A dealer in surveying equipment needs a small fixed-wing mapping drone to sell under its own name to survey firms. These firms map fields, quarries and forest. One person drives to the site, puts the aircraft together without tools, throws it by hand and gets it back in whatever clearing there is. There is no runway, catapult or net.

The customers bring their own stabilised camera. In flight it must see all round, from the horizon to straight down, and it must survive every landing. Users land several times a day on grass, stubble and gravel. The dealer services the aircraft itself, so servos and electronics must be replaceable.

| Item | Target or limit |
|---|---|
| Volume | 300 a year |
| Take-off mass with camera | 4.5 kg at most |
| Camera | up to 0.4 kg, 60 mm across, 100 mm from mounting face to lowest point, four M3 threads on a 24 mm circle, 12 V, 8 W |
| Endurance | 3.5 h, at 85 W in level flight |
| Battery voltage | 21.6 V nominal, for the dealer's chargers |
| Wing span | 2.6 m at most |
| Longest piece when packed | 1.55 m |
| Height, standing | 500 mm at most |
| Turn load | 4 g, with 120 N between wing and fuselage |
| Landing place | clearing 50 m across behind trees 15 m high |
| Wind | up to 10 m/s |
| Air temperature | −10 to 40 °C |
| Production cost | aim of €3,000 without camera |

# The design

### What the clearing asks
The landing settles more of this aircraft than the flight does. Coming in over 15 m trees at a glide ratio of 15 takes 225 m, and I have 50.

A parachute is one answer. For 4.5 kg at 5 m/s it needs 2 × 44 / (1.225 × 25 × 0.8) = 3.6 m² of cloth. Opened at 30 m in a 10 m/s wind, it drifts 60 m, more than the width of the clearing.

I choose a deep stall: the tail holds the wing far beyond its stall angle, and the aircraft sinks steeply. At about 11 m/s along a 40 degree path, it sinks at 7 m/s and needs 18 m to come down from tree height. The airframe must then absorb 7 m/s on every flight.

### Wing and tail
A flying wing is lighter, but has no tail arm to hold it in the stall. I take a tractor propeller, a pod, a slim boom and a conventional tail.

The wing has 2.3 m span and 0.53 m² area. Using the full 2.6 m would save drag, but landing bending at the root grows roughly with span squared, by 28%, and the root has no such reserve.

At 5.0 kg and a lift coefficient of 1.2, the stall speed is √(2 × 49 / (1.225 × 0.53 × 1.2)) = 11 m/s. A throw gives perhaps 8 m/s. The propeller's estimated 30 N adds 6 m/s each second, so the launch dips briefly unless there is a headwind.

A fixed tailplane with an elevator would itself stall on the way down. The whole tailplane therefore turns, 15 degrees trailing edge down and 70 up, on a 6 mm carbon shaft near its quarter chord. In the stall it may need 74 Pa × 1.2 × 0.078 m² × 30 mm = 0.21 N m. Its servo gives 0.6 N m continuously, through an arm and a lever of 28 mm each.

Each aileron needs about 383 Pa × 0.030 m² × 0.059 m × 0.25 = 0.17 N m at 25 m/s. Through a 19 mm arm and a 30 mm horn that is 0.11 N m at a thin servo rated 0.3. The rudder has the same servo.

### A cushion below, a camera that hides
Stopping from 7 m/s in 36 mm means 49 / (2 × 0.036) = 680 m/s², or 69 g on average; I allow for a peak of about 115 g. A block of expanded polypropylene under the floor provides the stroke and recovers for the next flight. Crush cells keep it from being too stiff.

A camera fixed low enough to see the horizon would land first. One fixed inside the belly would see only a cone. So the camera rides on a lift: a servo crank of 41.1 mm radius moves it 82 mm along two 6 mm rods. Lowered, its axis lies 8 mm below the cushion. Stowed, a camera 100 mm long ends 44 mm above the ground line, and its keepers let it drop 2 mm, so 6 mm remains after the crush. The lift's feet, at 49.5 mm, keep 13 mm. Gravel can bridge 6 mm, so the camera must stow higher.

Lifting 0.5 kg takes 0.5 × 9.81 × 0.0411 = 0.2 N m, and with guide friction an estimated 0.5, against 0.7 N m continuous. Rubber dampers carry the camera, and two keepers catch it before they pull out.

The crank makes half a turn and stows at its dead centre, where the load has no lever. Only 8 degrees short of it, the camera would turn the crank at 115 g with at least 0.4 × 1,130 × 0.0057 = 2.6 N m, more than the servo's 2 N m peak. The stowed position is set in the autopilot to within 1.5 degrees, because the crank's pin meets the end of its slot 1.7 degrees past dead centre. That leaves 0.5 × 1,130 × 0.0011 = 0.6 N m. An arm on 25 teeth can sit 7 degrees off, so the half turn needs 194 degrees of travel; the servo has 270.

The propeller tip reaches 44 mm below the cushion, so the blades fold for landing.

### Formed shells on a carbon skeleton
A laminated fuselage would be lightest, but hand lay-up of two shells and four wing skins, 300 times a year, works against €3,000. An injection tool for a 1.2 m half shell at, say, €100,000 adds €333 to each half in the first year. Formed ABS sheet needs only cheap tools, so fuselage and wing skins are ABS.

ABS cannot carry the landing, and it moves with temperature. Over 30 K, a 717 mm tail linkage beside plain ABS would shift by 717 × 80e-6 × 30 = 1.7 mm, which is 3.5 degrees of tail trim. I bond two carbon strips of 6 × 0.8 mm high in the shells and two 6 mm carbon tubes along the keel. The tail rod is carbon as well.

When the pod stops, the tail bends the boom with an estimated 90 N m just ahead of the fin, where strips and tubes are 19 mm apart. Without help from the shell, each carries 90 / 0.0194 / 2 = 2.3 kN: 480 MPa in a strip, 270 MPa in a tube. A tube hinged at its ends would buckle at π² × 120,000 × 33 / 141² = 2.0 kN between the last former and the fin seat, so another former must go there. A printed shoe leads the tubes' thrust into the floor.

### The wing's root
Both panels slide on one level carbon tube, 14 mm outside and 8 inside, with a section modulus of 241 mm³. A 4 g turn at 5.0 kg gives about 65 N a panel × 0.5 m = 33 N m, or 135 MPa. Landing gives an estimated 215 N m, or 890 MPa. Aluminium would yield, so the joiner is pultruded carbon.

Each 16 mm spar takes over where the joiner's sleeve ends, with about 140 N m. The spar alone would see 140 / 153 mm³ = 920 MPa. A second tube bonded inside raises the modulus to 261 mm³ and brings this to 540 MPa.

### Small parts at 300 a year
- **Brackets, trays, root ribs and the wing's saddle** are printed in nylon PA12. Some two dozen injection tools would not pay at this volume, and printing allows hooks, plug pockets and slanted bores in one piece.
- **Floor, frames and formers** are 3 mm plywood, cut by laser. Tabs locate those that stand on the floor.
- **Wing cores, fin, tailplane, control surfaces and cushion** are moulded foam, shaped to leave their moulds.
- **Yoke and tail lever** are milled from 7075 aluminium; firewall and backplate are turned.
- **Tubes, rods, motor, servos, battery and electronics** are bought, except for the power board.

### Energy and leads
The brief asks for 85 × 3.5 = 298 Wh. A pack of 24 lithium-ion cells, six in series, holds 21.6 × 14 = 302 Wh. Its plug isolates everything. The motor has its own 30 A fuse; if that blows, the servos keep power and the aircraft glides under control.

Wing leads meet in eight-way plugs that mate as the wing slides forward into its hooks. The rudder's lead has slack in the boom, so that the fin can be lifted off. Leads to the camera hang in a bow that follows the lift.

### Building and servicing it
Floor, frames, battery tray, tail servo and keel tubes go together in the open. The shells close around them, right first. Lift, autopilot and radio drop in from above, and the saddle screws down over them.

In the field, the user slides the panels together, pushes the wing into its hooks and turns two thumb screws with their rings. A quarter-turn latch closes the battery hatch. Wing and rudder servos lie under screwed covers; the tail servo lifts out on its mount once the saddle and the avionics tray are off. The camera's lift then comes out too, after two screws. Glued guide rods would lock its servo in behind the carriage, so they stand loose under two screwed caps and draw out upward.

### Check against the brief
- **Mass, 4.5 kg:** missed. The parts add up to about 5.0 kg, the price of ABS plus carbon instead of laminate. Shells and wing skins must become laminate; whether that saves 0.5 kg has to be worked out, and lay-up will cost more.
- **Power, 85 W:** missed. 85 × (5.0 / 4.5)^1.5 = 100 W.
- **Endurance, 3.5 h:** missed. 302 / 100 = 3.0 h at best. At 4.5 kg and 85 W it is 302 / 85 = 3.55 h, a margin of 1% that the climb or cold cells would use up, so it must still be shown in flight.
- **Voltage:** met, 21.6 V.
- **Span, packed length, height:** met, 2,300, 1,393 and 452 mm.
- **Turn load:** met in the joiner, with 135 MPa of the roughly 1,000 that pultruded carbon bears. The saddle and its screws, which hold the wing down, are to be tested.
- **Camera fit and supply:** fit met, with a 75 mm well for 60 mm. Supply not shown: camera and radio together take 14 W of the 14.4 W that the 12 V branch gives, which leaves 3% for peaks, so it needs a stronger converter. Lifting 0.4 kg is within the servo's rating, but the guides bind at a friction of about 0.45, so they must stay clean. A jam would land the aircraft on its camera; wipers or longer sleeves are needed.
- **Camera view:** missed dead ahead while the motor runs, elsewhere met for its axis only. With the camera level, the cushion hides what lies more than a few degrees above the axis ahead and behind, and the propeller disc crosses the view dead ahead. Lowering the camera clear of the disc would take 44 − 8 = 36 mm more lift, plus half the lens's height, and bring the lift's feet down to 49.5 − 36 = 13.5 mm or less, within the 36 mm crush. So the motor must stop and the blades fold for a clear look ahead; will the buyer accept that short glide?
- **Assembly without tools:** met.
- **Replaceable servos and electronics:** met for the servos of tail, wing, rudder and lift, the motor controller, autopilot and radio. Missed for pitot, tip lights, status lamp and the radio's aerial, which are glued in and need screwed seats, those in the wing also plugs. The satellite receiver sits in the closed boom, behind the front former, and its change is to be tested.
- **Launch, clearing and wind:** to be tested.
- **Landing:** to be tested by drops. At 8.5 m/s the spar has no margin left, and the joiner would see 890 × (8.5 / 7)² = 1,310 MPa and break. Even 890 MPa on every landing leaves little for fatigue, so joiner and sleeve must grow. The shock limits of camera and servo bearing are unknown and must come from their makers.
- **−10 to 40 °C:** to be tested; the radio's heat sink runs an estimated 37 K above the air in the pod, so at 77 °C or more on a hot day, which must be checked against the radio's limit.
- **€3,000:** not costed; every part must be priced before release. Laser-cut plywood, stock carbon tube and the absence of injection tools serve it; laminate shells and wing skins work against it.

Bare foam on tail and ailerons dents easily. I accept that for its price and easy replacement.

The model that follows still has shells and wing skins of ABS. Next:

1. Weigh and price sample laminates, and redo the mass sum.
2. Get the buyer's answer on the view ahead.
3. Drop the camera lift with a dummy camera.

Release waits for all three, and for the other changes and tests named above.

design.py (build123d, millimetres) builds the pieces and their assembly, and ends with product, the parts list, where each made piece names the folder of its shop programs. Its other words: bodies: what moves as one, the first standing still; joins: how the copies of a body hold; joints: a tree, each at 0 in the pose drawn; stops: copies that meet at the end of a range; loops: pins that close a linkage; followers: pushed along until they touch; cables: drawn only; order: each copy with the way it comes from, and how far; show: about six seconds of the product at work; along: threaded on before the wire is fixed; in_place: wound, tied or threaded where it sits; yearly: how many are made in a year; spec: the ratings, loads, sizes and flows of such a product; turn: leaves its place by turning; drives: what moves each axis; tools: tool points with their payload; balances: it walks, flies, swims or balances. Part 1 of 4:

FILE: design.py
"""Hand-launched electric mapping aircraft: 2.3 m wing, all-moving tailplane for deep-stall landings, retracting camera.

x runs aft from the spinner's tip, y to the right, z up from the underside of the cushion.
"""

import math
from bisect import bisect
from functools import cache

from build123d import *


# ---- Fuselage lines: x, half width, keel, spine, height of the widest line, fullness above and below (2 is an ellipse)
HULL = [
    (43, 23, 127, 173, 150, 2, 2),
    (52, 27, 123, 177, 150, 2, 2),
    (80, 36, 106, 181, 146, 2.3, 2.2),
    (130, 51, 75, 186, 134, 2.8, 2.5),
    (200, 62, 43, 193, 118, 3.1, 2.6),
    (270, 66, 16, 197, 108, 3.3, 2.6),
    (345, 66, 0, 198, 104, 3.5, 2.6),
    (420, 66, -0.8, 195, 104, 3.8, 2.6),
    (505, 62, -1.1, 190, 104, 4, 2.6),
    (560, 55, 12, 186, 108, 4, 2.6),
    (620, 46, 40, 180, 116, 3.6, 2.5),
    (690, 36, 74, 172, 126, 3, 2.3),
    (775, 28, 98, 166, 134, 2.6, 2.2),
    (875, 22, 113, 163, 139, 2.5, 2.2),
    (1040, 17, 124, 161, 143, 2.6, 2.2),
    (1150, 15.5, 129, 161, 145, 2.6, 2.4),
    (1254, 14.5, 135, 160, 148, 2.6, 2.6),
]
NOSE_X, BOOM_END, THRUST_Z = HULL[0][0], HULL[-1][0], HULL[0][4]
HULL_DRAFT = 0.03  # spine and keel fall away from the seam by this slope
SHELL, SHOULDER, SKIN = 1.1, 0.84, 0.85
BOND, BEAD = 0.18, 0.7  # glue line against formed sheet, and a bead of filled epoxy
LINING = SHELL + BOND  # what is bonded into the shells lies this far under the skin
SEAM = 0.4  # gap at the ends of hatch, saddle and fin foot
SLIP, SLIDE = 0.2, 0.4  # play of a printed or laser-cut seat, and of a printed guide
BELLY_Z, RIM_H, RIM_T = 81, 11, 1
HATCH_X, HATCH_END, HATCH_Z = 146, 296, 181
SADDLE_END, SADDLE_Z, FRAME_TOP = 585, 175, 168
SADDLE_SCREW, TONGUE_W, TONGUE_Z = (348, 48, 179.5), 14, 173  # two screws under the wing, and a tongue in the rear frame
LIPS, LIP_H, LIP_T = [(362, 422), (436, 570)], 4, 2  # under the saddle's edges
FOOT_X, FOOT_Z = 1042, 157.5  # the fin's foot replaces the top of the boom from here on
TRIM_R = 6.5  # corners of the openings in the shells
LAMP_X, LAMP_Z, SOCKET_X, BUTTON_X, FIN_SCREW_X = 176, 166, 606, 836, 1144
SOCKET_HOLE, BUTTON_HOLE, LAMP_HOLE, KEY_HOLE = 6.5, 7.1, 5.1, 6.5  # SMA bulkhead 1/4-36, 7 mm button, 5 mm lamp, heads of the cheek screws
CUSHION_GAP = [(325, -8), (358, 4, 12), (388, 32, 12), (470, 29, 12), (486, 5, 12), (510, -8)]  # x, z, radius
CUSHION_WALL, CUSHION_RIB, CUSHION_CELLS = 13, 14, [(175, 276), (290, 343), (502, 556), (570, 660)]  # crush cells
ANCHOR_POCKET_D, ANCHOR_POCKET_H = 18, 7  # in the cushion, under each floor anchor
WEEP_D, WEEP_HOLES = 4, (272, 336, 364, 506, 574)
INLET_D, INLETS = 12, [(72, 38), (92, 32)]  # x and angle from the keel: cooling air enters under the chin and leaves by the camera's well
GRIP_X, GRIP_L, GRIP_H = 238, 26, 4.5  # the rib that the hatch is lifted by
LATCH_X, LATCH_Z, LATCH_T, LATCH_NUT, LATCH_SWING = 305, 198.2, 3, 7.5, 90
DETENT_R, DETENT_D, DETENT_L, DETENT_BALL, DETENT_RISE, STOP_R, STOP_D = 9.5, 5, 6, 4, 0.8, 5, 2.4  # under the latch

# ---- Framework inside the shells: in a landing, nose and tail hang on the longerons and push on floor and keel tubes
LONGERON_W, LONGERON_T, STRIP_BOND = 6, 0.8, 0.2
LONGERON = [(140, 153), (200, 157), (300, 161), (586, 161), (700, 156), (875, 153), (1040, 152.5), (1222, 152.5)]  # x, z
BRACE = [(150, 90), (280, 150)]  # across the side of the battery bay
KEEL_TUBE, KEEL_TUBE_Y, KEEL_TUBE_D, KEEL_TUBE_BORE = [(592, 88.2), (875, 121.6), (1215, 139)], (14, 6), 6, 5
SHOE_END = 640
FORMER_X = (676, 788, 900)
FORMER_WINDOWS, ROD_RISE = [(0, 135, 58), (0, 138, 36), (-6.5, 141, 14)], (7, 4.7, 2)  # y, z and diameter; how far the tail rod lifts there
TAPE_W, TAPE_T, SPINE_TAPE, KEEL_TAPE = 20, 0.3, (616, 1034), (722, 1034)  # laps the seam of the boom

# ---- Flying surfaces: distance from the root, leading edge, trailing edge
WING = [(0, 0, 279), (366, 1, 268), (570, 4, 254), (730, 9, 238), (890, 16, 212), (1020, 25, 184), (1085, 32, 167), (1115, 39, 157), (1137, 54, 144), (1147, 74, 129), (1150, 90, 116)]
FIN = [(0, 1, 202), (110, 26, 191), (190, 47, 184), (235, 62, 180), (262, 75, 175), (277, 88, 167), (287, 101, 157), (292, 112, 146), (294, 120, 137)]
TAIL = [(0, 0, 160), (100, 0, 152), (160, 1, 140), (205, 2, 127), (240, 5, 113), (266, 11, 98), (284, 20, 82), (293, 31, 64), (295, 38, 55)]
WING_FOIL, FIN_FOIL, TAIL_FOIL = (0.095, 0.018), (0.095, 0), (0.07, 0)  # thickness and camber, as parts of the chord
CAMBER_AT = 0.35
EDGE = 0.7  # half the thickness of a trailing edge
FOAM_EDGE = 1.5  # the same in moulded foam
WING_X, WING_Z, INCIDENCE, DIHEDRAL = 330, 200, 3, 1.7
FIN_X, FIN_Z = 1048, 158
TAIL_X, TAIL_Z = 1233, 151

# ---- Wing panel, from its leading edge at the centre line
ROOT_Y, ROOT_RIB_END, RIB_WALL = 0.8, 62, 1.3
NOTCH_X, NOTCH_Y, NOTCH_R = 198, 57, 13
WING_SCREW, LEDGE_TOP, LEDGE_FOOT = (NOTCH_X + NOTCH_R, NOTCH_Y - NOTCH_R), 3, -6.5
RING_D, RING_L, RING_Z = 2.2, 11.4, 4.6  # the wing screw's folding ring
HOOK_X, HOOK_L, HOOK_W, HOOK_TOE, HOOK_TOP, HOOK_FOOT = 30, 14, 8, 5, -12.5, -17
SPAR_X, SPAR_Z, SPAR_D, SPAR_BORE, SPAR_Y, SPAR_L = 80, 4.5, 16, 14.2, 8, 800
SLEEVE_X, SLEEVE_Z, SLEEVE_Y, SLEEVE_L, SLEEVE_GRIP = 97.5, 7.85, 4, 180, 16  # level behind the spar, so that a straight joiner sets the dihedral
JOINER_D, JOINER_BORE, JOINER_L, TIE_L = 14, 8, 367, 14
TIP_SPAR_D, TIP_SPAR_BORE, TIP_SPAR_Y, TIP_SPAR_L = 14, 12, 735, 200  # bonded into the spar's end
DOUBLER_L = 350  # of the tip spar's tube, bonded into the spar's root, past where the sleeve hands the wing's moment over
ROOT_PIN_X, ROOT_PIN_Z, ROOT_PIN_D, ROOT_PIN_L = 162, 3.5, 4, 30  # keeps the panels in line
WING_PLUG, WING_PLUG_NOSE, WING_PLUG_PLACE = (20, 7, 7), (17, 4.4, 5), (508.3, 17, 179)  # they mate as the wing slides into its hooks
WING_SOCKET_L, PLUG_HOLDER_Y, HOOK_SLOT_Y = 8.5, 29, 9.6
CORE_RIBS, CORE_WALL, CORE_END = [ROOT_RIB_END + 4, 190, 320, 450, 567, 650, 716, 816, 880, 940, 1000, 1060], 5, 1125
STRINGERS, ROOT_STRINGERS = (122, 160, 196), (65, 112, 160, 196)  # they keep the skins from buckling
CORE_CHORD = 0.87  # behind this part of the chord the skins meet with no core
SPAR_BAND, FOAM_DRAFT = 12.5, 2  # foam kept on each side of the spar's axis
DUCT, DUCT_W = [(172, 50), (168, 572), (110, 1100)], 5.5  # way of the leads behind the spar
LIGHT_AT, PITOT_AT, LEAD_HOLE = DUCT[-1], (112, 255), 5
AILERON_HINGE, AILERON_HORN_Y, AILERON_RANGE = [(189, 572, 6), (130, 1086, 1.8)], 700, (-20, 15)
RUDDER_HINGE, RUDDER_HORN_Y, RUDDER_RANGE = [(141, 23, 2.4), (118, 294, 1)], 77, (-25, 25)
HINGE_GAP, END_GAP, STRIP_W, STRIP_T, STRIP_SLOT = 1, 1.5, 16, 0.8, 1
AILERON_STRIP, RUDDER_STRIP = (-122, 380), (-48, 170)  # along the hinge, from the horn
HORN_T, HORN_R, HORN_ROOT, HORN_SINK = 2, 30, (6, 26), -3.5

# ---- Servos and links
THIN_L, THIN_H, THIN_T, THIN_AXIS, THIN_STANDOFF, THIN_ARM = 30, 30, 10, 7.5, 4, 19
SERVO_REACH = 60  # from a hinge forward to its servo
NEST_L, NEST_Y, NEST_SCREW_X, NEST_SCREW_Y, COVER_T = 47, (-38, 7), 20.3, (-34.5, 3.5), 1
PAD, PAD_ROOM, NEST_TOP = (24, 24, 1), 0.7, THIN_T / 2 + 1.7  # foam tape behind a thin servo, squeezed by its cover
COUPLER, COUPLER_AT = (8, 18, 3), (15, -49)  # plug and socket in a thin servo's lead, so that it can be changed
BIG_L, BIG_W, BIG_UP, BIG_DOWN, BIG_AXIS = 40.4, 20, 10, 26.7, 10.1  # standard servo case, 25-tooth output
BIG_EARS, BIG_EAR_T, BIG_HOLES, BIG_HOLE, BIG_ARM_Z, BIG_WALL = 54.5, 2.5, (49.5, 10), 4.4, 15.6, 7.5
BIG_MID = BIG_AXIS - BIG_L / 2
ARM_T, PIN_D, PIN_HOLE = 2, 2, 2.1
CLEVIS_W, CLEVIS_H, CLEVIS_THROAT, CLEVIS_L = 6, 5, 10, 20
SHORT_ROD, STUD_L, TAIL_ROD_D = 35, 30, 5

# ---- Tail
PIVOT_X, TAIL_RANGE = 1272, (-70, 15)
LEVER_R, LEVER_RAKE, HUB_R, HUB_W, ROD_Y = 28, 20, 6.5, 14, 6
TANG_L, TANG_Z = 46, (-0.5, 2.5)
TAIL_SHAFT_D, TAIL_SHAFT_L, SHAFT_PLAY, LEAD_IN, SPAR_COVER_T = 6, 380, 0.04, 0.5, 3
TAIL_NOTCH_X, TAIL_NOTCH_Y = 14, 16.5
CHEEK_T, CHEEK_Y, CHEEK_R, CHEEK_TANG, CHEEK_SCREWS, CHEEK_HOLE, BUSH_D = 3, 8.2, 8, (-41, -6, 2), (-35, -24), 3.2, 8
CHEEK_SCREW_Z = (CHEEK_TANG[1] + CHEEK_TANG[2]) / 2
FIN_RODS, FIN_ROD_D, FIN_ROD_Z, FIN_ROD_L, FIN_ROOT_Z, RUDDER_LEAD_X = (1080, 1168), 4, 137, 70, 162, 1126
FIN_SPAR, FIN_SPAR_W, FIN_SPAR_T, FIN_SPAR_L = [(39, 5, 0), (78, 201, 0)], 8, 1, 200
SEAT_X, SEAT_RIBS = 1036, (1046, FIN_RODS[0], FIN_SCREW_X, FIN_RODS[1])
HOOD_END, HOOD_W, HOOD_LIP = 1213, 12, 1  # a hood over each keel tube bonds it along its length, and reaches out to the shell
TAIL_SERVO, TAIL_ARM, TAIL_ARM_RAKE = (557, 123), 28, 26  # x and z of the output
MOUNT_SCREWS = [(523, 4), (550, 19)]  # of the tail servo's mount

# ---- Propeller and motor
PROP_ANGLE, BLADE_X, BLADE_PIN_R, BLADE_ROOT, PROP_PITCH, FOLD = 36, 27, 24, 8, 254, (-2, 60)
BLADE = [(32, 6.6, 5.4), (44, 16, 5), (64, 26, 3.6), (95, 30, 3), (130, 27, 2.4), (165, 19, 1.7), (187, 10, 1.2), (194, 4, 0.8)]  # radius, chord, thickness
YOKE_T, YOKE_W, YOKE_L, YOKE_BOSS, YOKE_SLOT_R, STEM_D, BLADE_BOLT = 10, 15, 58, 19, 2, 8, 3
SPINNER = [(3.8, 0), (9.5, 8), (14.5, 19), (17.5, 32)]  # radius, x
BACKPLATE_D, BACKPLATE_L, BACKPLATE_T, BACKPLATE_BORE, STEM_X, GRUB_X = 36, 9, 3, 33, 11.5, 38
FIREWALL_T, FIREWALL_L, FIREWALL_BORE, FIREWALL_EYE, VENT_D = 3, 8, 39, 10, 6.5
MOTOR_PCD, MOTOR_SHAFT, MOTOR_FLAT, MOTOR_D, MOTOR_L, MOTOR_FOOT = 25, 5, 2, 42, 46, 12  # four M3 on a 25 circle
GUARD = [(61, 125), (85, 110.3)]  # x and z of the roof over the motor's leads

# ---- Inside the pod
PLY = 3
FLOOR_TOP, FLOOR_ENDS = BELLY_Z + PLY, (126, 694)
NOSE_FRAME_X, MAIN_FRAME_X, REAR_FRAME_X, TAB_W = 132, 298, 586, 10
POST_X, POST_Y, POST_TAB, HARNESS = 427, 46, 54, (55, 146)  # the posts under the wing, which also hold the floor at the cage's toes; y and z of the eye that leads the harness past the camera
FRAME_TABS = {NOSE_FRAME_X: 12, MAIN_FRAME_X: 50, REAR_FRAME_X: 36, POST_X: POST_TAB, FORMER_X[0]: 10}  # y of the tabs that stand in the floor
CELL_D, CELL_L, CELL_PITCH, CELL_ROWS, PACK_END = 18.6, 66, 19.7, (2, 3, 4), 4  # PACK_END: holder, strips and, in one end, the protection board
BATTERY_X, BATTERY_Z, BATTERY_PLAY, STRAP_W, STRAP_T = 219, FLOOR_TOP + 4, 1, 20, 1.2
BATTERY_L = CELL_L * CELL_ROWS[0] + 2 * PACK_END
BATTERY_W, BATTERY_H = (CELL_D + CELL_PITCH * (n - 1) for n in CELL_ROWS[1:])
XT60, XT60_AT = (16, 8.4), (40, 156)  # XT60 plugs; y and z in the main frame, on the right for the battery and on the left for the controller
ESC, ESC_X, ESC_Y, ESC_Z, MR60, MR60_X = (11, 54, 26), 233, -40, 103, (24, 22, 8), 180  # the controller and its MR60 plug lie on a wall of the battery tray
BOARD, BOARD_X, BOARD_Z, BOARD_T, BOARD_HOLES = (80, 84), 346, FLOOR_TOP + 9, 1.2, (72, 76)
BOARD_PADS = {"pack plus": (-26, 31), "pack minus": (-14.5, 35), "motor plus": (-26, -31), "motor minus": (-14.5, -35),
              "payload": (34, 29), "servos": (34, 2.65), "autopilot": (34, -22)}
FUSE_AT, WIRE_HOLE = (-28, -12), 3.75
CAMERA_X, WELL_D, BALL_Z, BALL_R, TURRET_TOP, TURRET_FOOT = 430, 75, 74, 30, 144, 116
PLATE_D, PLATE_T, TURRET_PCD, DAMPER_PCD, DAMPER_H, DAMPER_NECK, EYE_D = 66, 2, 24, 48, 14, 6, 12
KEEPER_Y, KEEPER_L, KEEPER_HOLE = 22, 20, 8.4  # two spacers that catch the turret in a landing, before the dampers pull out
GUIDE_AT, GUIDE_D, GUIDE_Z, GUIDE_L, GUIDE_BUSH = (30, 31), 6, 51, 131, (8, 6, 12)
GUIDE_SPAN, GUIDE_TOP = 38, 17  # length of the carriage's sleeves, and how far they rise above its plate
GUIDE_CAP_X, GUIDE_CAP_W, GUIDE_CAP_T, GUIDE_CAP_SCREW = (-4, 24), 8, 1, 20  # let into the cage's roof over each guide rod; x from the rod's axis
CRANK_R, CRANK_SWING, CRANK_X, CRANK_Y, CRANK_Z, CRANK_PIN_D = 41.1, 90, 44, -11, 125, 6  # at dead centre at both ends of the lift
LIFT = 2 * CRANK_R * math.sin(math.radians(CRANK_SWING))
CARRIAGE_Z = TURRET_TOP + PLATE_T + DAMPER_H
CARRIAGE_RIB, CROSS_RIB_X, CROSS_RIB_H, SLOT_BAR_T, SLOT_DEPTH = 4, 8, 11, 9, 6.6  # the frame that takes the turret's landing load to sleeves and crank pin
CAGE_W, CAGE_LEGS_W, CAGE_WALL, CAGE_SOLE, CAGE_SCREW, ANCHOR_D = 82, 87, 3.5, 2.5, (52, 46), 10
CAGE_FLANGE, CAGE_RIB = 7, 3  # width of the flange along each side wall's front edge; its thickness, and that of the stool under the servo
TRAY, TRAY_X, TRAY_Z, TRAY_T, TRAY_HOLES = (86, 88), 539, 144, 2, (77, 64)
AUTOPILOT, RADIO, AVIONICS_X, AVIONICS_Y = (50, 36, 17), (50, 36, 15), 530, 25
SINK, SINK_X, SINK_BASE, SINK_FINS, SINK_FIN_T = 25, 532, 2.5, 5, 1  # the radio's heat sink hangs through the tray
PLUG_SIZES = {"Plug": (6.8, 3.5, 3, 4), "Wide plug": (11.8, 3.5, 3, 4), "Servo plug": (7.9, 2.6, 8, 6), "Power plug": (12.9, 8.3, 7, 7)}  # wide, high, out, sunk
CRIMP = 3  # a plug's wires end this far from the socket's face
RECEIVER, SHELF_X, SHELF_Z = (38, 38, 11), 726, 148
AERIAL_X, SMA_D, SMA_PITCH, SMA_FLATS, SMA_NUT, SMA_FREE = 546, 6.35, 25.4 / 36, 8, 1.6, 5.6  # SMA jack 1/4-36: thread left free for the coupling nut
PEG_D, LUG_FOOT = 4, 57
PEGS = {  # they locate the printed pieces in holes of the floor
    "battery tray": [(BATTERY_X + way * (BATTERY_L / 2 - 2), 0) for way in (-1, 1)],
    "board carrier": [(BOARD_X + way * BOARD_HOLES[0] / 2, 0) for way in (-1, 1)],
    "cradle": [(TRAY_X, side * TRAY_HOLES[1] / 2) for side in (-1, 1)],
    "servo mount": [(528, -20), (566, -20)],
    "shoe": [(600, 0), (632, 0)],
    **{hand: [(SADDLE_SCREW[0] + x, side * LUG_FOOT) for x in (-5, 5)] for hand, side in (("right lug", 1), ("left lug", -1))},
}
PILOT_SMALL, PILOT, PILOT_BIG = 1.7, 2.3, 2.8  # for tapping screws 2.2, 2.9 and 3.5
M3_CLEAR, M4_CLEAR, GRIP = 3.4, 4.5, 0.02  # GRIP: what bought plugs, bushes and pins are tight by


# ======== Shapes that several pieces share

def smooth(rows, x):
    """The row at x, on curves that pass through the rows and never overshoot them."""
    def rate(i):
        return [(v - u) / (rows[i + 1][0] - rows[i][0]) for u, v in zip(rows[i], rows[i + 1])]

    def slope(i):
        if i in (0, len(rows) - 1):
            return rate(min(i, len(rows) - 2))
        return [2 * p * q / (p + q) if p * q > 0 else 0 for p, q in zip(rate(i - 1), rate(i))]

    k = min(max(bisect([r[0] for r in rows], x) - 1, 0), len(rows) - 2)
    h = rows[k + 1][0] - rows[k][0]
    t = (x - rows[k][0]) / h
    if not 0 <= t <= 1:
        end = k + (t > 1)
        return [v + p * (x - rows[end][0]) for v, p in zip(rows[end], slope(end))]
    return [(1 + 2 * t) * (1 - t) ** 2 * a + t * (1 - t) ** 2 * h * p + t * t * (3 - 2 * t) * b + t * t * (t - 1) * h * q
            for a, b, p, q in zip(rows[k], rows[k + 1], slope(k), slope(k + 1))]


def curve(points):
    return Edge.make_spline(points, parameters=list(range(len(points))))


def lines(*points):
    return [Edge.make_line(a, b) for a, b in zip(points, points[1:]) if (Vector(a) - Vector(b)).length > 1e-6]


def hull_point(x, angle, wall=0.0):
    """A point on the right side, wall under the skin; angle runs from 0 at the keel to 180 at the spine."""
    row, ahead, behind = smooth(HULL, x), smooth(HULL, x - 1), smooth(HULL, x + 1)
    slant = [math.hypot(1, (b - a) / 2) for a, b in zip(ahead, behind)]
    half, mid = row[1] - wall * slant[1], row[4]
    high, n = (row[2] + wall * slant[2] - mid, row[6]) if angle < 90 else (row[3] - wall * slant[3] - mid, row[5])
    s, c = math.sin(math.radians(angle)), abs(math.cos(math.radians(angle)))
    f = (s ** n + c ** n) ** (-1 / n)
    return Vector(x, half * s * f, mid + c * f * (high - math.copysign(HULL_DRAFT * half, high) * s * f))


def hull_angle(x, z, wall=0.0):
    low, high = 0, 180
    for _ in range(30):
        middle = (low + high) / 2
        low, high = (middle, high) if hull_point(x, middle, wall).Z < z else (low, middle)
    return low


def hull_y(x, z, wall=0.0):
    return hull_point(x, hull_angle(x, z, wall), wall).Y


def spine_z(x):
    return hull_point(x, 180).Z


@cache
def hull(wall=0.0, start=NOSE_X, end=BOOM_END, skirt=0.0, thinning=0.0):
    """Fuselage and cushion as one smooth body; with a skirt, its right side alone, carried so far past the seam. A wall may thin at the shoulder."""
    stations = [NOSE_X - 6, NOSE_X, 52, 64, 80, *range(100, 900, 25), *range(900, BOOM_END + 40, 45)]
    sections = []
    for x in [start, *(x for x in stations if start + 4 < x < end - 8), end]:
        side = [hull_point(x, 180 * k / 16, wall - thinning * min(0, math.sin(math.pi * k / 8)) ** 2) for k in range(17)]
        if skirt:
            (spine, keel), past = ([side[-1] + (0, -y, HULL_DRAFT * y), side[0] + (0, -y, -HULL_DRAFT * y)] for y in (0.15, skirt))
            sections.append(Wire([curve([keel, *side[1:-1], spine]), *lines(spine, *past, keel)]))
        else:
            sections.append(Wire([curve(side), curve([Vector(p.X, -p.Y, p.Z) for p in side[::-1]])]))
    return Solid.make_loft(sections)


def foil_point(rows, foil, y, s, side, wall=0.0, edge=EDGE):
    """A point at the part s of the chord, on the upper (1) or lower (-1) side, wall under the skin."""
    (thick, camber), (_, nose, tail) = foil, smooth(rows, abs(y))
    swell = 5 * thick * (0.2969 * s ** 0.5 - 0.126 * s - 0.3516 * s ** 2 + 0.2843 * s ** 3 - 0.1036 * s ** 4)
    arch = camber * (1 - ((s - CAMBER_AT) / (CAMBER_AT if s < CAMBER_AT else 1 - CAMBER_AT)) ** 2)
    blunt = (EDGE - wall) * math.tanh(4 * s ** 0.5) + (edge - EDGE) * s ** 8
    front, back = (wall * math.hypot(1, b - a) for a, b in list(zip(smooth(rows, abs(y)), smooth(rows, abs(y) + 1)))[1:])
    return Vector(nose + front + (tail - nose - front - back) * s, y, (arch + side * swell) * (tail - nose) + side * blunt)


def skin_point(rows, foil, x, y, side):
    _, nose, tail = smooth(rows, abs(y))
    return foil_point(rows, foil, y, (x - nose) / (tail - nose), side)


def surface(rows, foil, wall=0.0, start=0.0, end=None, side=0, skirt=0.0, chord=1.0, edge=EDGE):
    """A flying surface along y. side gives one half, which a skirt carries past the chord; chord cuts the trailing edge off."""
    tip, closing = rows[-1][0], 1.53
    if end:
        stations = [start + (end - start) * k / 7 for k in range(8)]
    else:
        first = max(math.asin(start / tip), -closing)
        count = round(14 * (closing - first))
        stations = [(tip - wall) * math.sin(first + (closing - first) * k / count) / math.sin(closing) for k in range(count + 1)]
    sections = []
    for y in stations:
        upper, lower = ([foil_point(rows, foil, y, chord * (k / 12) ** 2, way, wall, edge) for k in range(13)] for way in (1, -1))
        if side:
            skin = upper if side > 0 else lower
            past = [Vector(skin[-1].X + 0.1 * (1 + skirt), y, -side * skirt), Vector(skin[0].X - 0.1 * skirt, y, -side * skirt)]
            sections.append(Wire([curve(skin), *lines(skin[-1], *past, skin[0])]))
        else:
            sections.append(Wire([curve(upper), *lines(upper[-1], lower[-1]), curve(lower[::-1])]))
    return Solid.make_loft(sections)


def slab(x0, x1, y0, y1, z0, z1):
    return Solid.make_box(x1 - x0, y1 - y0, z1 - z0, Plane((x0, y0, z0)))


def rod(d, start, end):
    way = Vector(end) - Vector(start)
    return Solid.make_cylinder(d / 2, way.length, Plane(start, z_dir=way))


def outline(points, radius=0.0):
    """A polygon whose corners are rounded by radius, or by a point's third number."""
    with BuildSketch() as shape:
        area = sum(a[0] * b[1] - a[1] * b[0] for a, b in zip(points, [*points[1:], points[0]]))
        Polygon(*[p[:2] for p in points[::1 if area > 0 else -1]], align=None)
        for p in points:
            if r := p[2] if len(p) > 2 else radius:
                fillet(shape.vertices().sort_by_distance((p[0], p[1], 0))[0], r)
    return shape.sketch.face()


def box_corners(x0, x1, y0, y1):
    return [(x0, y0), (x1, y0), (x1, y1), (x0, y1)]


def across(points, y0=-100, y1=100, radius=0.0):
    """An outline in x and z, carried across from y0 to y1."""
    return Solid.extrude(Plane.XZ.offset(-y0) * outline(points, radius), (0, y1 - y0, 0))


def upright(points, z0=-40, z1=40, radius=0.0):
    """An outline in x and y, carried up from z0 to z1."""
    return Solid.extrude(Plane.XY.offset(z0) * outline(points, radius), (0, 0, z1 - z0))


def lengthwise(points, x0, x1, radius=0.0):
    """An outline in y and z, carried aft from x0 to x1."""
    return Solid.extrude(Plane.YZ.offset(x0) * outline(points, radius), (x1 - x0, 0, 0))


def drafted(points, z0, z1, radius=3.0):
    """A pocket in foam that has this outline at z0 and widens toward z1."""
    with BuildPart() as pocket:
        add(upright(points, z0, z1))
        draft([f for f in pocket.faces() if abs(f.normal_at().Z) < 0.5], Plane.XY.offset(z0), -FOAM_DRAFT)
        fillet([e for e in pocket.edges() if abs(e.tangent_at().Z) > 0.9], radius)
    return pocket.part.solid()


def turned(points):
    """A body of revolution about z through (radius, z)."""
    with BuildPart() as body:
        revolve(Plane.XZ * outline(points), Axis.Z)
    return body.part


def pegs(name):
    """The pegs under a piece that stands on the floor."""
    r, tip = PEG_D / 2, SLIP - PLY
    return [Pos(x, y, FLOOR_TOP) * turned([(0, tip), (r - LEAD_IN, tip), (r, tip + LEAD_IN), (r, 1), (0, 1)]) for x, y in PEGS[name]]


def mirrored(part):
    with BuildPart() as other:
        add(part)
        mirror(about=Plane.XZ, mode=Mode.REPLACE)
    return other.part


def flipped(place, own="y"):
    """The place on the left for a piece that stands at place on the right and is symmetric across its own axis own."""
    plane = Plane(place)
    origin, x, z = (Vector(v.X, -v.Y, v.Z) for v in (plane.origin, plane.x_dir, plane.z_dir))
    return Plane(origin, -x if own == "x" else x, -z if own == "z" else z).location


def hinge_x(hinge, y):
    (x0, y0, _), (x1, y1, _) = hinge
    return x0 + (x1 - x0) * (y - y0) / (y1 - y0)


def hinge_frame(hinge, y):
    """Origin on the hinge at the horn, y along the hinge, x aft."""
    a, b = map(Vector, hinge)
    along = (b - a).normalized()
    aft = along.cross(Vector(0, 0, 1)).normalized()
    return Plane(a + (b - a) * ((y - a.Y) / (b.Y - a.Y)), aft, aft.cross(along)).location


def servo_frame(rows, foil, hinge):
    """Origin on a thin servo's output, in the plane of the horn; its cover lies flush with the lower skin."""
    spots = [(hinge * Pos(-SERVO_REACH + THIN_AXIS + x, sum(NEST_Y) / 2)).position for x in (-NEST_L / 3, NEST_L / 3)]
    a, b = ((hinge.inverse() * Pos(skin_point(rows, foil, p.X, p.Y, -1))).position for p in spots)
    tilt = math.degrees(math.atan2(b.Z - a.Z, b.X - a.X))
    return hinge * Pos(THIN_AXIS - SERVO_REACH, 0, (a.Z + b.Z) / 2) * Rot(Y=-tilt) * Pos(-THIN_AXIS, 0, THIN_T / 2 + COVER_T)


def link_frame(start, end, axis):
    """Origin on the first pin of a link, x toward the second, y along the pins."""
    way = (end - start).normalized()
    return Plane(start, way, way.cross(axis)).location


PANEL = Pos(WING_X, 0, WING_Z) * Rot(X=DIHEDRAL) * Rot(Y=INCIDENCE)
FIN_AT = Pos(FIN_X, 0, FIN_Z) * Rot(X=90)
AILERON_AT, RUDDER_AT = hinge_frame(AILERON_HINGE, AILERON_HORN_Y), hinge_frame(RUDDER_HINGE, RUDDER_HORN_Y)
AILERON_SERVO_AT, RUDDER_SERVO_AT = servo_frame(WING, WING_FOIL, AILERON_AT), servo_frame(FIN, FIN_FOIL, RUDDER_AT)
PIVOT_AT = Pos(PIVOT_X, 0, TAIL_Z)
LEVER_EYE = (LEVER_R * math.sin(math.radians(LEVER_RAKE)), LEVER_R * math.cos(math.radians(LEVER_RAKE)))
TAIL_SERVO_AT = Pos(TAIL_SERVO[0], ROD_Y - BIG_ARM_Z, TAIL_SERVO[1]) * Rot(X=-90)
TAIL_ARM_AT = TAIL_SERVO_AT * Rot(Z=90 - TAIL_ARM_RAKE)
TAIL_PINS = (TAIL_ARM_AT * Pos(TAIL_ARM, 0, BIG_ARM_Z)).position, Vector(PIVOT_X + LEVER_EYE[0], ROD_Y, TAIL_Z + LEVER_EYE[1])
TAIL_LINK_L = (TAIL_PINS[1] - TAIL_PINS[0]).length
TAIL_ROD_L = round(TAIL_LINK_L - 2 * CLEVIS_L - 6)
LIFT_SERVO_AT = Plane((CAMERA_X + CRANK_X + BIG_ARM_Z, CRANK_Y, CRANK_Z), (0, -1, 0), (-1, 0, 0)).location
CRANK_AT = LIFT_SERVO_AT * Rot(Z=180 - CRANK_SWING)
CRANK_PIN_AT = CRANK_AT * Pos(CRANK_R, 0, BIG_ARM_Z + ARM_T / 2)
SLEEVE_AT = Pos((PANEL * Pos(SLEEVE_X, 0, SLEEVE_Z)).position.X, 0, (PANEL * Pos(SLEEVE_X, 0, SLEEVE_Z)).position.Z)
LAMP_AT = Plane((LAMP_X, -hull_y(LAMP_X, LAMP_Z), LAMP_Z), z_dir=(-0.12, -1, 0.5)).location
ROOT_PIN_AT = Pos((PANEL * Pos(ROOT_PIN_X, 0, ROOT_PIN_Z)).position.X, 0, (PANEL * Pos(ROOT_PIN_X, 0, ROOT_PIN_Z)).position.Z)
WING_PLUG_AT = Plane(WING_PLUG_PLACE, (0, 1, 0), (1, 0, 0)).location
LATCH_AT = Pos(LATCH_X, 0, LATCH_Z)
FIN_SPAR_AT = hinge_frame(FIN_SPAR, FIN_SPAR[0][1])
KEEL_TUBE_AT = Plane((KEEL_TUBE[0][0], KEEL_TUBE_Y[0], 0), (KEEL_TUBE[-1][0] - KEEL_TUBE[0][0], KEEL_TUBE_Y[1] - KEEL_TUBE_Y[0], 0), (0, 0, 1)).location
KEEL_TUBE_ARC = Edge.make_three_point_arc(*[(x - KEEL_TUBE[0][0], 0, z) for x, z in KEEL_TUBE])


# ======== Fuselage

def top_opening(gap=0.0):
    """Seen from the side: what hatch and saddle close."""
    return [(HATCH_X + gap, 215), (HATCH_X + gap, HATCH_Z + gap, TRIM_R - gap), (HATCH_END + 4, HATCH_Z + gap), (HATCH_END + 22, SADDLE_Z + gap, TRIM_R),
            (SADDLE_END - gap, SADDLE_Z + gap, TRIM_R - gap), (SADDLE_END - gap, 215)]


def foot_opening(gap=0.0):
    return [(FOOT_X + gap, 180), (FOOT_X + gap, FOOT_Z, TRIM_R), (BOOM_END + 20, FOOT_Z), (BOOM_END + 20, 180)]


def lid_room():
    """What hatch and saddle fill: they lie on the shells' edges."""
    return Pos(0, 0, GRIP - SEAM) * across(top_opening(SEAM))


def key_holes(side):
    """Place and diameter of the holes at the boom's end, through which the tail cheeks are screwed on"""
    return [(Plane((PIVOT_X + x, side * (CHEEK_Y + 7), TAIL_Z + CHEEK_SCREW_Z), z_dir=(0, side, 0)).location, KEY_HOLE) for x in CHEEK_SCREWS]


def air_inlets(side):
    """Place and diameter of the holes under the chin"""
    def place(x, angle):
        along, up = hull_point(x + 1, angle) - hull_point(x - 1, angle), hull_point(x, angle + 1) - hull_point(x, angle - 1)
        return Plane(hull_point(x, angle), along, up.cross(along)).location

    return [(place(*at) if side > 0 else flipped(place(*at)), INLET_D) for at in INLETS]


def seam_frame(x, angle):
    """Origin on the keel (0) or the spine (180), z out of the skin."""
    along = hull_point(x + 3, angle) - hull_point(x - 3, angle)
    return Plane(hull_point(x, angle), along, along.cross(Vector(0, 1 if angle else -1, 0))).location


def seam_holes():
    """Place and diameter of the holes on the seam: aerial socket, arming button, fin screw."""
    return [(seam_frame(SOCKET_X, 180), SOCKET_HOLE), (seam_frame(BUTTON_X, 180), BUTTON_HOLE), (Pos(hull_point(FIN_SCREW_X, 0)) * Rot(X=180), M3_CLEAR)]


@cache
def make_shell_right():
    with BuildPart() as shell:
        add(hull(0, NOSE_X - 6, BOOM_END + 6, skirt=2) & slab(NOSE_X, BOOM_END, BOND / 2, 100, BELLY_Z, 220))
        add(hull(SHELL, NOSE_X - 8, BOOM_END + 8, skirt=4, thinning=SHELL - SHOULDER), mode=Mode.SUBTRACT)
        add([across(top_opening()), across(foot_opening())], mode=Mode.SUBTRACT)
        add([at * rod(d, (0, 0, 1), (0, 0, -5)) for at, d in seam_holes() + key_holes(1) + air_inlets(1)], mode=Mode.SUBTRACT)
    return shell.part


def make_shell_left():
    with BuildPart() as shell:
        add(make_shell_right())
        mirror(about=Plane.XZ, mode=Mode.REPLACE)
        with Locations(LAMP_AT):
            Cylinder(LAMP_HOLE / 2, 8, mode=Mode.SUBTRACT)
    return shell.part


def strip_section(rows, x):
    """Corners of a carbon strip that lies on the right shell, at the heights that rows give."""
    z, rise = smooth(rows, x)[1], smooth(rows, x + 1)[1] - smooth(rows, x)[1]
    angle = hull_angle(x, z, LINING)
    wall = SHELL + STRIP_BOND - (SHELL - SHOULDER) * min(0, math.sin(math.radians(2 * angle))) ** 2
    reach = LONGERON_W * math.hypot(1, rise) / (hull_point(x, angle + 1, wall) - hull_point(x, angle - 1, wall)).length
    low, high = (hull_point(x, angle + way * reach, wall) for way in (-1, 1))
    inward = Vector(1, 0, 0).cross(high - low).normalized() * LONGERON_T
    return [low, high, high + inward, low + inward]


def shell_strip(rows):
    (x0, _), (x1, _) = rows[0], rows[-1]
    count = max(round((x1 - x0) / 25), 14)
    with BuildPart() as strip:
        add(Solid.make_loft([Wire.make_polygon(strip_section(rows, x0 + (x1 - x0) * k / count)) for k in range(count + 1)]))
    return strip.part


@cache
def make_longeron_right():
    return shell_strip(LONGERON)


def make_longeron_left():
    return mirrored(make_longeron_right())


@cache
def make_brace_right():
    return shell_strip(BRACE)


def make_brace_left():
    return mirrored(make_brace_right())


def longeron_notch(x0, x1, grow=0.3):
    """In y and z: room for the right longeron between x0 and x1, open outward."""
    _, ys, zs = zip(*strip_section(LONGERON, x0), *strip_section(LONGERON, x1))
    return box_corners(min(ys) - grow, 100, min(zs) - grow, max(zs) + grow)


def keel_tube_point(x):
    return (KEEL_TUBE_AT * Pos(KEEL_TUBE_ARC @ ((x - KEEL_TUBE[0][0]) / (KEEL_TUBE[-1][0] - KEEL_TUBE[0][0])))).position


def keel_tube_notch(x):
    """In y and z: seat of the right keel tube in a wall whose rear face lies at x, open downward."""
    (_, y, z), r = keel_tube_point(x), (KEEL_TUBE_D + SLIP) / 2
    return [(y - r, 0), (y + r, 0), (y + r, z + r, r - 0.05), (y - r, z + r, r - 0.05)]


def along_keel_tubes(points, x0, x1):
    """An outline in y and z about the right keel tube's axis, carried along it from x0 to x1, and its twin on the left."""
    with BuildPart() as pair:
        for x in (x0, (x0 + x1) / 2, x1):
            _, y, z = keel_tube_point(x)
            with BuildSketch(Plane.YZ.offset(x)), Locations((y, z)):
                add(outline(points))
        loft()
        mirror(about=Plane.XZ)
    return pair.part


def make_keel_tube():
    with BuildPart() as tube:  # a straight tube, which its seats bow to a radius of over 4 m
        with BuildSketch(Plane(KEEL_TUBE_ARC @ 0, z_dir=KEEL_TUBE_ARC % 0)):
            Circle(KEEL_TUBE_D / 2)
            Circle(KEEL_TUBE_BORE / 2, mode=Mode.SUBTRACT)
        sweep(path=KEEL_TUBE_ARC)
    return tube.part


def make_keel_shoe():
    """Leads the thrust of both keel tubes into the floor"""
    start, end = (keel_tube_point(x) for x in (KEEL_TUBE[0][0], SHOE_END))
    x0, r, along = REAR_FRAME_X + PLY + SLIP, KEEL_TUBE_D / 2 + 0.15, link_frame(start, end, Vector(0, 1, 0))
    with BuildPart() as shoe:
        add([upright(box_corners(x0, SHOE_END, 0, 24), FLOOR_TOP, FLOOR_TOP + 1.2),
             across([(x0, FLOOR_TOP), (SHOE_END, FLOOR_TOP), (SHOE_END, end.Z + 2), (x0, start.Z + 2)], end.Y - r - 1, start.Y + r + 1)])
        add(along * lengthwise([(-r, 10), (-r, -r, r - 0.05), (r, -r, r - 0.05), (r, 10)], -SLIP, 60), mode=Mode.SUBTRACT)
        mirror(about=Plane.XZ)
        add(pegs("shoe"))
    return shoe.part


def seam_tape(ends, z0, z1):
    with BuildPart() as tape:
        add(hull(LINING, 570, 1090) & slab(*ends, -TAPE_W / 2, TAPE_W / 2, z0, z1))
        add(hull(LINING + TAPE_T, 570, 1090), mode=Mode.SUBTRACT)
        add(seam_frame(BUTTON_X, 180) * rod(BUTTON_HOLE + 3, (0, 0, 1), (0, 0, -5)), mode=Mode.SUBTRACT)
    return tape.part


def make_spine_tape():
    return seam_tape(SPINE_TAPE, 145, 200)


def make_keel_tape():
    return seam_tape(KEEL_TAPE, BELLY_Z, 140)


def make_belly_rim():
    with BuildPart() as rim:
        add(hull(0, 80, 750))
        add(slab(0, 800, -100, 100, BELLY_Z - RIM_H, BELLY_Z - SLIP), mode=Mode.INTERSECT)
        add(hull(RIM_T, 80, 750), mode=Mode.SUBTRACT)
    return rim.part


def cushion_block():
    """The cushion's outside, with the gap between its humps."""
    with BuildPart() as block:
        add(hull(RIM_T + BOND, 80, 750))
        add(across([(FLOOR_ENDS[0], -20), (FLOOR_ENDS[1], -20), (FLOOR_ENDS[1], BELLY_Z), (FLOOR_ENDS[0], BELLY_Z)]), mode=Mode.INTERSECT)
        add(across(CUSHION_GAP), mode=Mode.SUBTRACT)
    return block.part


def cushion_hollows():
    """Crush cells with their weep holes, the camera's well and pockets for the floor's anchors, open at the top."""
    front, rear = CUSHION_CELLS[1][1] + CUSHION_RIB, CUSHION_CELLS[2][0] - CUSHION_RIB
    with BuildPart() as hollows:
        add([across([(a + 2, 0), (b - 2, 0), (b, BELLY_Z + 5), (a, BELLY_Z + 5)]) for a, b in CUSHION_CELLS])
        add(across([(front + 1, 37), (rear - 1, 37), (rear, BELLY_Z + 5), (front, BELLY_Z + 5)]))
        add(hull(CUSHION_WALL, 155, 670), mode=Mode.INTERSECT)
        with Locations((CAMERA_X, 0, 10)):
            Cone(WELL_D / 2 - 1, WELL_D / 2, 35, align=(Align.CENTER, Align.CENTER, Align.MIN))
        with Locations(*[(x, 0, -5) for x in WEEP_HOLES]):
            Cone(WEEP_D / 2, WEEP_D / 2 + 1, 50, align=(Align.CENTER, Align.CENTER, Align.MIN))
        with Locations(*[(x, y, BELLY_Z - ANCHOR_POCKET_H) for x, y in anchor_places()]):
            Cone(ANCHOR_POCKET_D / 2, ANCHOR_POCKET_D / 2 + 0.5, ANCHOR_POCKET_H + 5, align=(Align.CENTER, Align.CENTER, Align.MIN))
    return hollows.part


def make_cushion():
    with BuildPart() as cushion:  # expanded polypropylene of 60 g/l, whose walls crush about 36 mm in a 7 m/s landing
        add(cushion_block())
        add(cushion_hollows(), mode=Mode.SUBTRACT)
    return cushion.part


def hatch_key(grow=0.0):
    """Centres the hatch's rear edge in the saddle, under the latch"""
    top = spine_z(LATCH_X) - 0.4
    return slab(HATCH_END - 4, HATCH_END + 3 + 3 * grow, -3 - grow, 3 + grow, top - 2 - grow, top + 10 * grow)


def make_hatch():
    front = hull_point(HATCH_X - 6, 170, LINING).Z
    with BuildPart() as hatch:
        add(hull(0, 130, 320))
        add(lid_room(), mode=Mode.INTERSECT)
        add(slab(0, HATCH_END - SEAM, -100, 100, 0, 220), mode=Mode.INTERSECT)
        ribs = [slab(x, x + RIB_WALL, -60, 60, HATCH_Z - 1, 220) for x in (HATCH_X + 22, HATCH_END - 10)]
        add(hull(1.2, 130, 320).cut(*ribs), mode=Mode.SUBTRACT)
        add(hatch_key())
        land, grip = LATCH_Z - 0.05, GRIP_L / 2
        add(lengthwise([(-6, land - 1.4), (6, land - 1.4), (4, land), (-4, land)], LATCH_X - 20, HATCH_END - SEAM))  # the latch rides up onto this land
        section = lengthwise([(-1.5, -0.8), (1.5, -0.8), (1.5, 2), (3.5, GRIP_H, 0.6), (-3.5, GRIP_H, 0.6), (-1.5, 2)], -GRIP_L, GRIP_L)  # undercut for the fingertips
        add(seam_frame(GRIP_X, 180) * (section & across([(-grip - 6, -1), (grip + 2, -1), (grip, GRIP_H + 1), (4 - grip, GRIP_H + 1)])))
        # the tongue hooks under the shells, and four lugs stand between their edges
        add(across([(HATCH_X - 6, front - 2), (HATCH_X + 12, front - 2), (HATCH_X + 12, front + 3), (HATCH_X + 2, front + 2.4), (HATCH_X + 2, front), (HATCH_X - 6, front - 0.3)], -7, 7))
        for x in (HATCH_X + 22, HATCH_END - 10):
            half = hull_y(x, HATCH_Z, SHELL) - SLIP
            add([slab(x, x + RIB_WALL, y, y + 5, HATCH_Z - 4, HATCH_Z + 1) for y in (-half, half - 5)])
    return hatch.part


def make_hatch_latch():
    """A quarter-turn button: its heel covers the detent, which clicks in shut and open, and its groove ends on the saddle's stop pin."""
    heel, short = DETENT_R + 3.5, 2
    dimple = DETENT_RISE + DETENT_BALL / 2 * (math.sqrt(2) - 1)  # a 90 degree cone that the ball just touches
    with BuildPart() as latch:
        with BuildSketch():
            Circle(heel)
            add(outline(box_corners(-3.5, heel, -heel, 3.5)), mode=Mode.INTERSECT)
            with Locations((-7, 0)):
                SlotCenterToCenter(14, 10)
            Circle(1.6, mode=Mode.SUBTRACT)
        extrude(amount=LATCH_T)
        add(across([(-18, 1), (-5, 1), (-5, LATCH_T + 2, 1), (-18, LATCH_T + 2, 1)], -1, 1))  # finger rib
        with BuildSketch():
            with BuildLine(mode=Mode.PRIVATE) as groove:
                CenterArc((0, 0), STOP_R, -short, 2 * short - LATCH_SWING)
            SlotArc(groove.edge(), STOP_D + SLIDE)
        extrude(amount=LATCH_T - 1.2, mode=Mode.SUBTRACT)
        add([Rot(Z=-a) * Pos(DETENT_R) * turned([(0, 0), (dimple, 0), (0, dimple)]) for a in (0, LATCH_SWING)], mode=Mode.SUBTRACT)
    return latch.part


def make_detent():
    r, bore = DETENT_D / 2, DETENT_BALL / 2 + 0.05
    return turned([(0, -DETENT_L), (r - 0.3, -DETENT_L), (r, 0.3 - DETENT_L), (r, 0), (1.75, 0), (1.75, -0.15), (bore, -0.6), (bore, 0.6 - DETENT_L), (0, 0.6 - DETENT_L)])


def make_detent_ball():
    with BuildPart() as ball:
        with Locations((0, 0, DETENT_RISE - DETENT_BALL / 2)):
            Sphere(DETENT_BALL / 2)
    return ball.part


def wing_bed(drop):
    """All that lies above the underside of the wing's root, lowered by drop."""
    sections = []
    for y in (-70, 0, 70):
        under = [(Pos(WING_X, y, WING_Z + abs(y) * math.tan(math.radians(DIHEDRAL)) - drop) * Rot(Y=INCIDENCE)
                  * Pos(foil_point(WING, WING_FOIL, 0, (k / 14) ** 2, -1))).position - (drop * (1 - k / 12), 0, 0) for k in range(13)]
        under[-1] += (2, 0, 0)
        sections.append(Wire([curve(under), *lines(under[-1], under[-1] + (0, 0, 40), under[0] + (0, 0, 24), under[0])]))
    return Solid.make_loft(sections, ruled=True)


def saddle_screws():
    x, y, z = SADDLE_SCREW
    return [Pos(x, side * y, z) for side in (1, -1)]


def saddle_lip(x0, x1, side):
    """Hangs inside a shell's free edge, which would bow inward under a load on the tail."""
    stations = [x0 + (x1 - x0) * k / 6 for k in range(7)]
    outer, inner = ([Vector(x, side * (hull_y(x, SADDLE_Z, SHELL) - gap), SADDLE_Z - LIP_H) for x in stations] for gap in (SLIP, SLIP + LIP_T))
    return Solid.extrude(Face(Wire([curve(outer), *lines(outer[-1], inner[-1]), curve(inner[::-1]), *lines(inner[0], outer[0])])), (0, 0, LIP_H + 1))


def plug_room(length, z0):
    """In the frame of a wing's plug: the pocket of plug or socket."""
    w, h = WING_PLUG[0] / 2 + SLIP / 2, WING_PLUG[1] / 2 + SLIP / 2
    return slab(-w, w, -h, h, z0, z0 + length)

def make_saddle():
    """Seat of the wing and lid of the pod: its tongue hooks into the rear frame, and two screws hold its front down"""
    def both(solid):
        return [PANEL * solid, mirror(PANEL * solid, Plane.XZ, mode=Mode.PRIVATE)]

    sx, sy = WING_SCREW
    toe, tongue = PANEL * Pos(HOOK_X - HOOK_TOE, 0, HOOK_TOP), TONGUE_W / 2
    face, _, level = WING_PLUG_PLACE
    bridge, slot = (face - WING_SOCKET_L - RIB_WALL, face - 2), PLUG_HOLDER_Y + SLIDE
    with BuildPart() as saddle:
        add(hull(0, 270, 610) & lid_room() & slab(HATCH_END, 700, -100, 100, 0, 220))
        beam = [slab(WING_X + 16, WING_X + HOOK_X, -100, 100, toe.position.Z + 0.45, 220), slab(toe.position.X - 5, toe.position.X - 2, -100, 100, 0, 220),
                slab(bridge[0], bridge[0] + 2, -100, 100, 0, 220)]
        pads = [slab(HATCH_END - 1, LATCH_X + DETENT_R + 4.5, -5, 5, LATCH_Z - LATCH_NUT - 2.5, 220), *both(rod(12, (sx, sy, LEDGE_FOOT - 9), (sx, sy, 20))),
                *both(slab(NOTCH_X - 2.5, sx + 25.5, sy - NOTCH_R - 2.5, 80, LEDGE_FOOT - RIB_WALL, 20)),
                slab(AERIAL_X - 10.5, AERIAL_X + 10.5, -19.5, 19.5, spine_z(AERIAL_X) - 2.5, 220), slab(SADDLE_END - 12, 600, -tongue, tongue, 0, 220),
                *(at * rod(11, (0, 0, -10), (0, 0, 30)) for at in saddle_screws()), slab(POST_X - 0.5, POST_X + PLY + 0.5, -100, 100, 0, 220)]
        room = hull(LINING + 1.1, 270, 610) + (hull(1.1, 270, 610) & across(top_opening(2.5)))
        add(room.cut(wing_bed(1.6), *beam, *pads), mode=Mode.SUBTRACT)
        add([upright(box_corners(WING_X + HOOK_X - 1.2, bridge[0], -36, 36), 160, 220, 10), upright(box_corners(bridge[1], WING_X + NOTCH_X - 2, -slot, slot), 160, 220, 1)],
            mode=Mode.SUBTRACT)  # way to the camera's lift, and slot for the wing's plugs
        add(slab(*bridge, -slot - 2, slot + 2, level - 5.2, 190))  # holds the wing's sockets
        funnel = [(HOOK_SLOT_Y, 179), (HOOK_SLOT_Y + 2, 179), (17, 186), (17, 194), (15, 194), (15, 189.5), (HOOK_SLOT_Y, 184)]  # centres the hooks
        add([lengthwise([(side * y, z) for y, z in funnel], toe.position.X - 3, toe.position.X + 22) for side in (1, -1)])
        add(wing_bed(SLIP), mode=Mode.SUBTRACT)
        add([at * cut for at in (WING_PLUG_AT, flipped(WING_PLUG_AT, "x"))
             for cut in (plug_room(WING_SOCKET_L, -WING_SOCKET_L), slab(-6, 6, -10, 0, -WING_SOCKET_L, 0))], mode=Mode.SUBTRACT)
        add([pad & slab(0, 700, -100, 100, SADDLE_Z + SEAM, 220) for pad in both(rod(11, (sx, sy, LEDGE_FOOT - 12), (sx, sy, LEDGE_FOOT + 1)))])
        add(both(slab(NOTCH_X - 1, sx + 24, sy - NOTCH_R - 1, 80, LEDGE_FOOT, 20)), mode=Mode.SUBTRACT)
        add(both(rod(6, (sx, sy, LEDGE_FOOT - 7), (sx, sy, 20))) + both(rod(5.2, (sx, sy, LEDGE_FOOT - 9), (sx, sy, 0))), mode=Mode.SUBTRACT)  # M5 inserts
        add([at * rod(d, (0, 0, z), (0, 0, 30)) for at in saddle_screws() for d, z in ((M4_CLEAR, -10), (8.2, 0))], mode=Mode.SUBTRACT)
        add([saddle_lip(*ends, side) for ends in LIPS for side in (1, -1)])
        top, tip = TONGUE_Z - SLIP, REAR_FRAME_X + PLY
        add(across([(SADDLE_END - 12, SADDLE_Z + 1), (SADDLE_END - 9, top - 3), (tip, top - 3), (tip, top - 0.6), (tip - 2, top), (SADDLE_END - 2, top), (SADDLE_END - 2, SADDLE_Z + 1)], -tongue, tongue))
        add([LATCH_AT * upright(box_corners(-5, DETENT_R + 4.5, -5, 5), -1.2, 0, 4), LATCH_AT * rod(STOP_D, (STOP_R, 0, -1), (STOP_R, 0, LATCH_T - 1.5))])  # the latch's flat seat and stop pin
        add([rod(3.2, (LATCH_X, 0, 180), (LATCH_X, 0, 220)), LATCH_AT * rod(DETENT_D + SLIP, (DETENT_R, 0, -DETENT_L), (DETENT_R, 0, 1)), hatch_key(SLIP)], mode=Mode.SUBTRACT)
        with BuildSketch(Plane.XY.offset(LATCH_Z - LATCH_NUT)):
            with Locations((LATCH_X, 0)):
                RegularPolygon((5.5 + SLIP) / 2, 6, major_radius=False)  # M3 nut
        extrude(amount=-5, mode=Mode.SUBTRACT)
        add(rod(SOCKET_HOLE, (AERIAL_X, 0, 170), (AERIAL_X, 0, 220)), mode=Mode.SUBTRACT)
        add(slab(AERIAL_X - 9, AERIAL_X + 9, -18, 18, spine_z(AERIAL_X) - 1, 220), mode=Mode.SUBTRACT)
    return saddle.part


@cache
def make_saddle_lug_right():
    """Takes a saddle screw's pull down the shell's side; two pegs in the floor locate it"""
    x, y, _ = SADDLE_SCREW
    with BuildPart() as lug:
        add(slab(x - 9, x + 9, y, 100, FLOOR_TOP, SADDLE_Z) - hull(LINING + RIB_WALL, 270, 610))
        add([rod(11, (x, y, SADDLE_Z - 8), (x, y, SADDLE_Z)), slab(x - 5, x + 5, y, 100, SADDLE_Z - 8, SADDLE_Z)])
        add([Rot(Z=90) * across([(y, SADDLE_Z - 4), (y, SADDLE_Z - 8), (LUG_FOOT - 3, 140), (LUG_FOOT - 3, FLOOR_TOP), (66, FLOOR_TOP), (66, SADDLE_Z - 4)], -v - 1.5, -v)
             for v in (x - 5, x + 3.5)])  # ribs
        add([slab(x - 9, x + 9, LUG_FOOT - 4, 100, FLOOR_TOP, FLOOR_TOP + 2), lengthwise(longeron_notch(x - 9, x + 9, 1.8), x - 9, x + 9)])  # foot, and bridge over the longeron
        add(hull(LINING, 270, 610), mode=Mode.INTERSECT)
        add(pegs("right lug"))
        add(lengthwise(longeron_notch(x - 9, x + 9), x - 10, x + 10), mode=Mode.SUBTRACT)
        add([rod(d, (x, y, SADDLE_Z - depth), (x, y, SADDLE_Z)) for d, depth in ((5, 6), (4.2, 8))], mode=Mode.SUBTRACT)  # M4 insert
    return lug.part


def make_saddle_lug_left():
    return mirrored(make_saddle_lug_right())


def lift_opening():
    """What the camera's lift passes through, seen from above: the round well, and room for carriage, crank and the cage's legs."""
    y = CAGE_LEGS_W / 2 + SLIP
    with BuildSketch() as shape:
        Circle(WELL_D / 2)
        add(outline([(0, -WELL_D / 2 + 1), (19, -y), (42, -y), (50, -33), (50, 33), (42, y), (19, y), (0, WELL_D / 2 - 1)]))
    return shape.sketch


def anchor_places():
    return [*((CAMERA_X + CAGE_SCREW[0], side * CAGE_SCREW[1]) for side in (1, -1)), *MOUNT_SCREWS]


def make_floor():
    x0, x1 = FLOOR_ENDS
    stations = [x0, x0 + 6, x0 + 16, *range(x0 + 32, x1 - 25, 28), x1 - 14, x1 - 5, x1]
    edge = [(x, hull_y(x, BELLY_Z, LINING)) for x in stations]
    with BuildPart() as floor:
        with BuildSketch():
            with BuildLine():
                Spline(*edge)
                Polyline(edge[-1], (x1, 0), (x0, 0), edge[0])
            make_face()
            mirror(about=Plane.XZ)
            with Locations((CAMERA_X, 0)):
                add(lift_opening(), mode=Mode.SUBTRACT)
            with Locations(*anchor_places()):
                Circle((ANCHOR_D + SLIP) / 2, mode=Mode.SUBTRACT)
            with Locations(*[spot for spots in PEGS.values() for spot in spots]):
                Circle((PEG_D + SLIP) / 2, mode=Mode.SUBTRACT)
            with Locations(*[(x + PLY / 2, side * y) for x, y in FRAME_TABS.items() for side in (1, -1)]):
                Rectangle(PLY + SLIP, TAB_W + SLIP, mode=Mode.SUBTRACT)
            for x, y, length, width in ((180, 0, 44, 42), (252, 0, 40, 42), (BOARD_X, 0, 56, 66)):
                with Locations((x, y)):
                    RectangleRounded(length, width, 10, mode=Mode.SUBTRACT)
        extrude(amount=PLY)
    return floor.part


def on_floor(points):
    """The face of an outline in y and z, as the frames are drawn: from the floor up."""
    return outline([(y, z - FLOOR_TOP, *radius) for y, z, *radius in points])


def frame_blank(x, top=None, wall=LINING):
    """A frame seen from behind, from the floor or the keel up to top or to the spine, with its tabs and the longerons' notches."""
    at = min((x, x + PLY), key=lambda v: smooth(HULL, v)[1] + smooth(HULL, v)[3])
    low, high = hull_angle(at, FLOOR_TOP, wall), hull_angle(at, top, wall) if top else 180
    edge = [(p.Y, p.Z - FLOOR_TOP) for p in (hull_point(at, low + (high - low) * k / 16, wall) for k in range(17))]
    edge[0] = (edge[0][0], 0) if x in FRAME_TABS else (0, edge[0][1])
    with BuildSketch() as blank:
        with BuildLine():
            Spline(*edge)
            add(lines(edge[-1], (0, edge[-1][1]), (0, edge[0][1]), edge[0]))
        make_face()
        if x in FRAME_TABS:
            with Locations((FRAME_TABS[x], 0)):
                Rectangle(TAB_W, 2 * PLY - 2 * SLIP)
        if x > LONGERON[0][0]:
            add(on_floor(longeron_notch(x, x + PLY)), mode=Mode.SUBTRACT)
        mirror(about=Plane.YZ)
    return blank.sketch


def make_nose_frame():
    with BuildPart() as frame:
        with BuildSketch():
            add(frame_blank(NOSE_FRAME_X, wall=SHELL + BOND / 2))  # it wedges in the tapering nose
            with Locations((0, 69)):
                RectangleRounded(58, MOTOR_D + 5, 16, mode=Mode.SUBTRACT)  # cooling air, and the way out for the motor
            with Locations((0, 27)):
                RectangleRounded(72, 24, 10, mode=Mode.SUBTRACT)  # the motor's leads with their plug
        extrude(amount=PLY)
    return frame.part


def make_main_frame():
    with BuildPart() as frame:
        with BuildSketch():
            add(frame_blank(MAIN_FRAME_X, FRAME_TOP))
            with Locations((0, 35)):
                RectangleRounded(100, 48, 14, mode=Mode.SUBTRACT)
            with Locations(*[(side * XT60_AT[0], XT60_AT[1] - FLOOR_TOP) for side in (1, -1)]):
                Rectangle(XT60[0] + SLIP, XT60[1] + SLIP, mode=Mode.SUBTRACT)
        extrude(amount=PLY)
    return frame.part


def make_rear_frame():
    top, notch, half = FRAME_TOP - FLOOR_TOP, TONGUE_Z - FLOOR_TOP, TONGUE_W / 2 + SLIP
    with BuildPart() as frame:
        with BuildSketch():
            add(frame_blank(REAR_FRAME_X, wall=SHELL + BOND / 2))
            add(outline([(-38, 6, 10), (38, 6, 10), (38, top, 18), (half, top), (half, notch), (-half, notch), (-half, top), (-38, top, 18)]), mode=Mode.SUBTRACT)
        extrude(amount=PLY)
    return frame.part
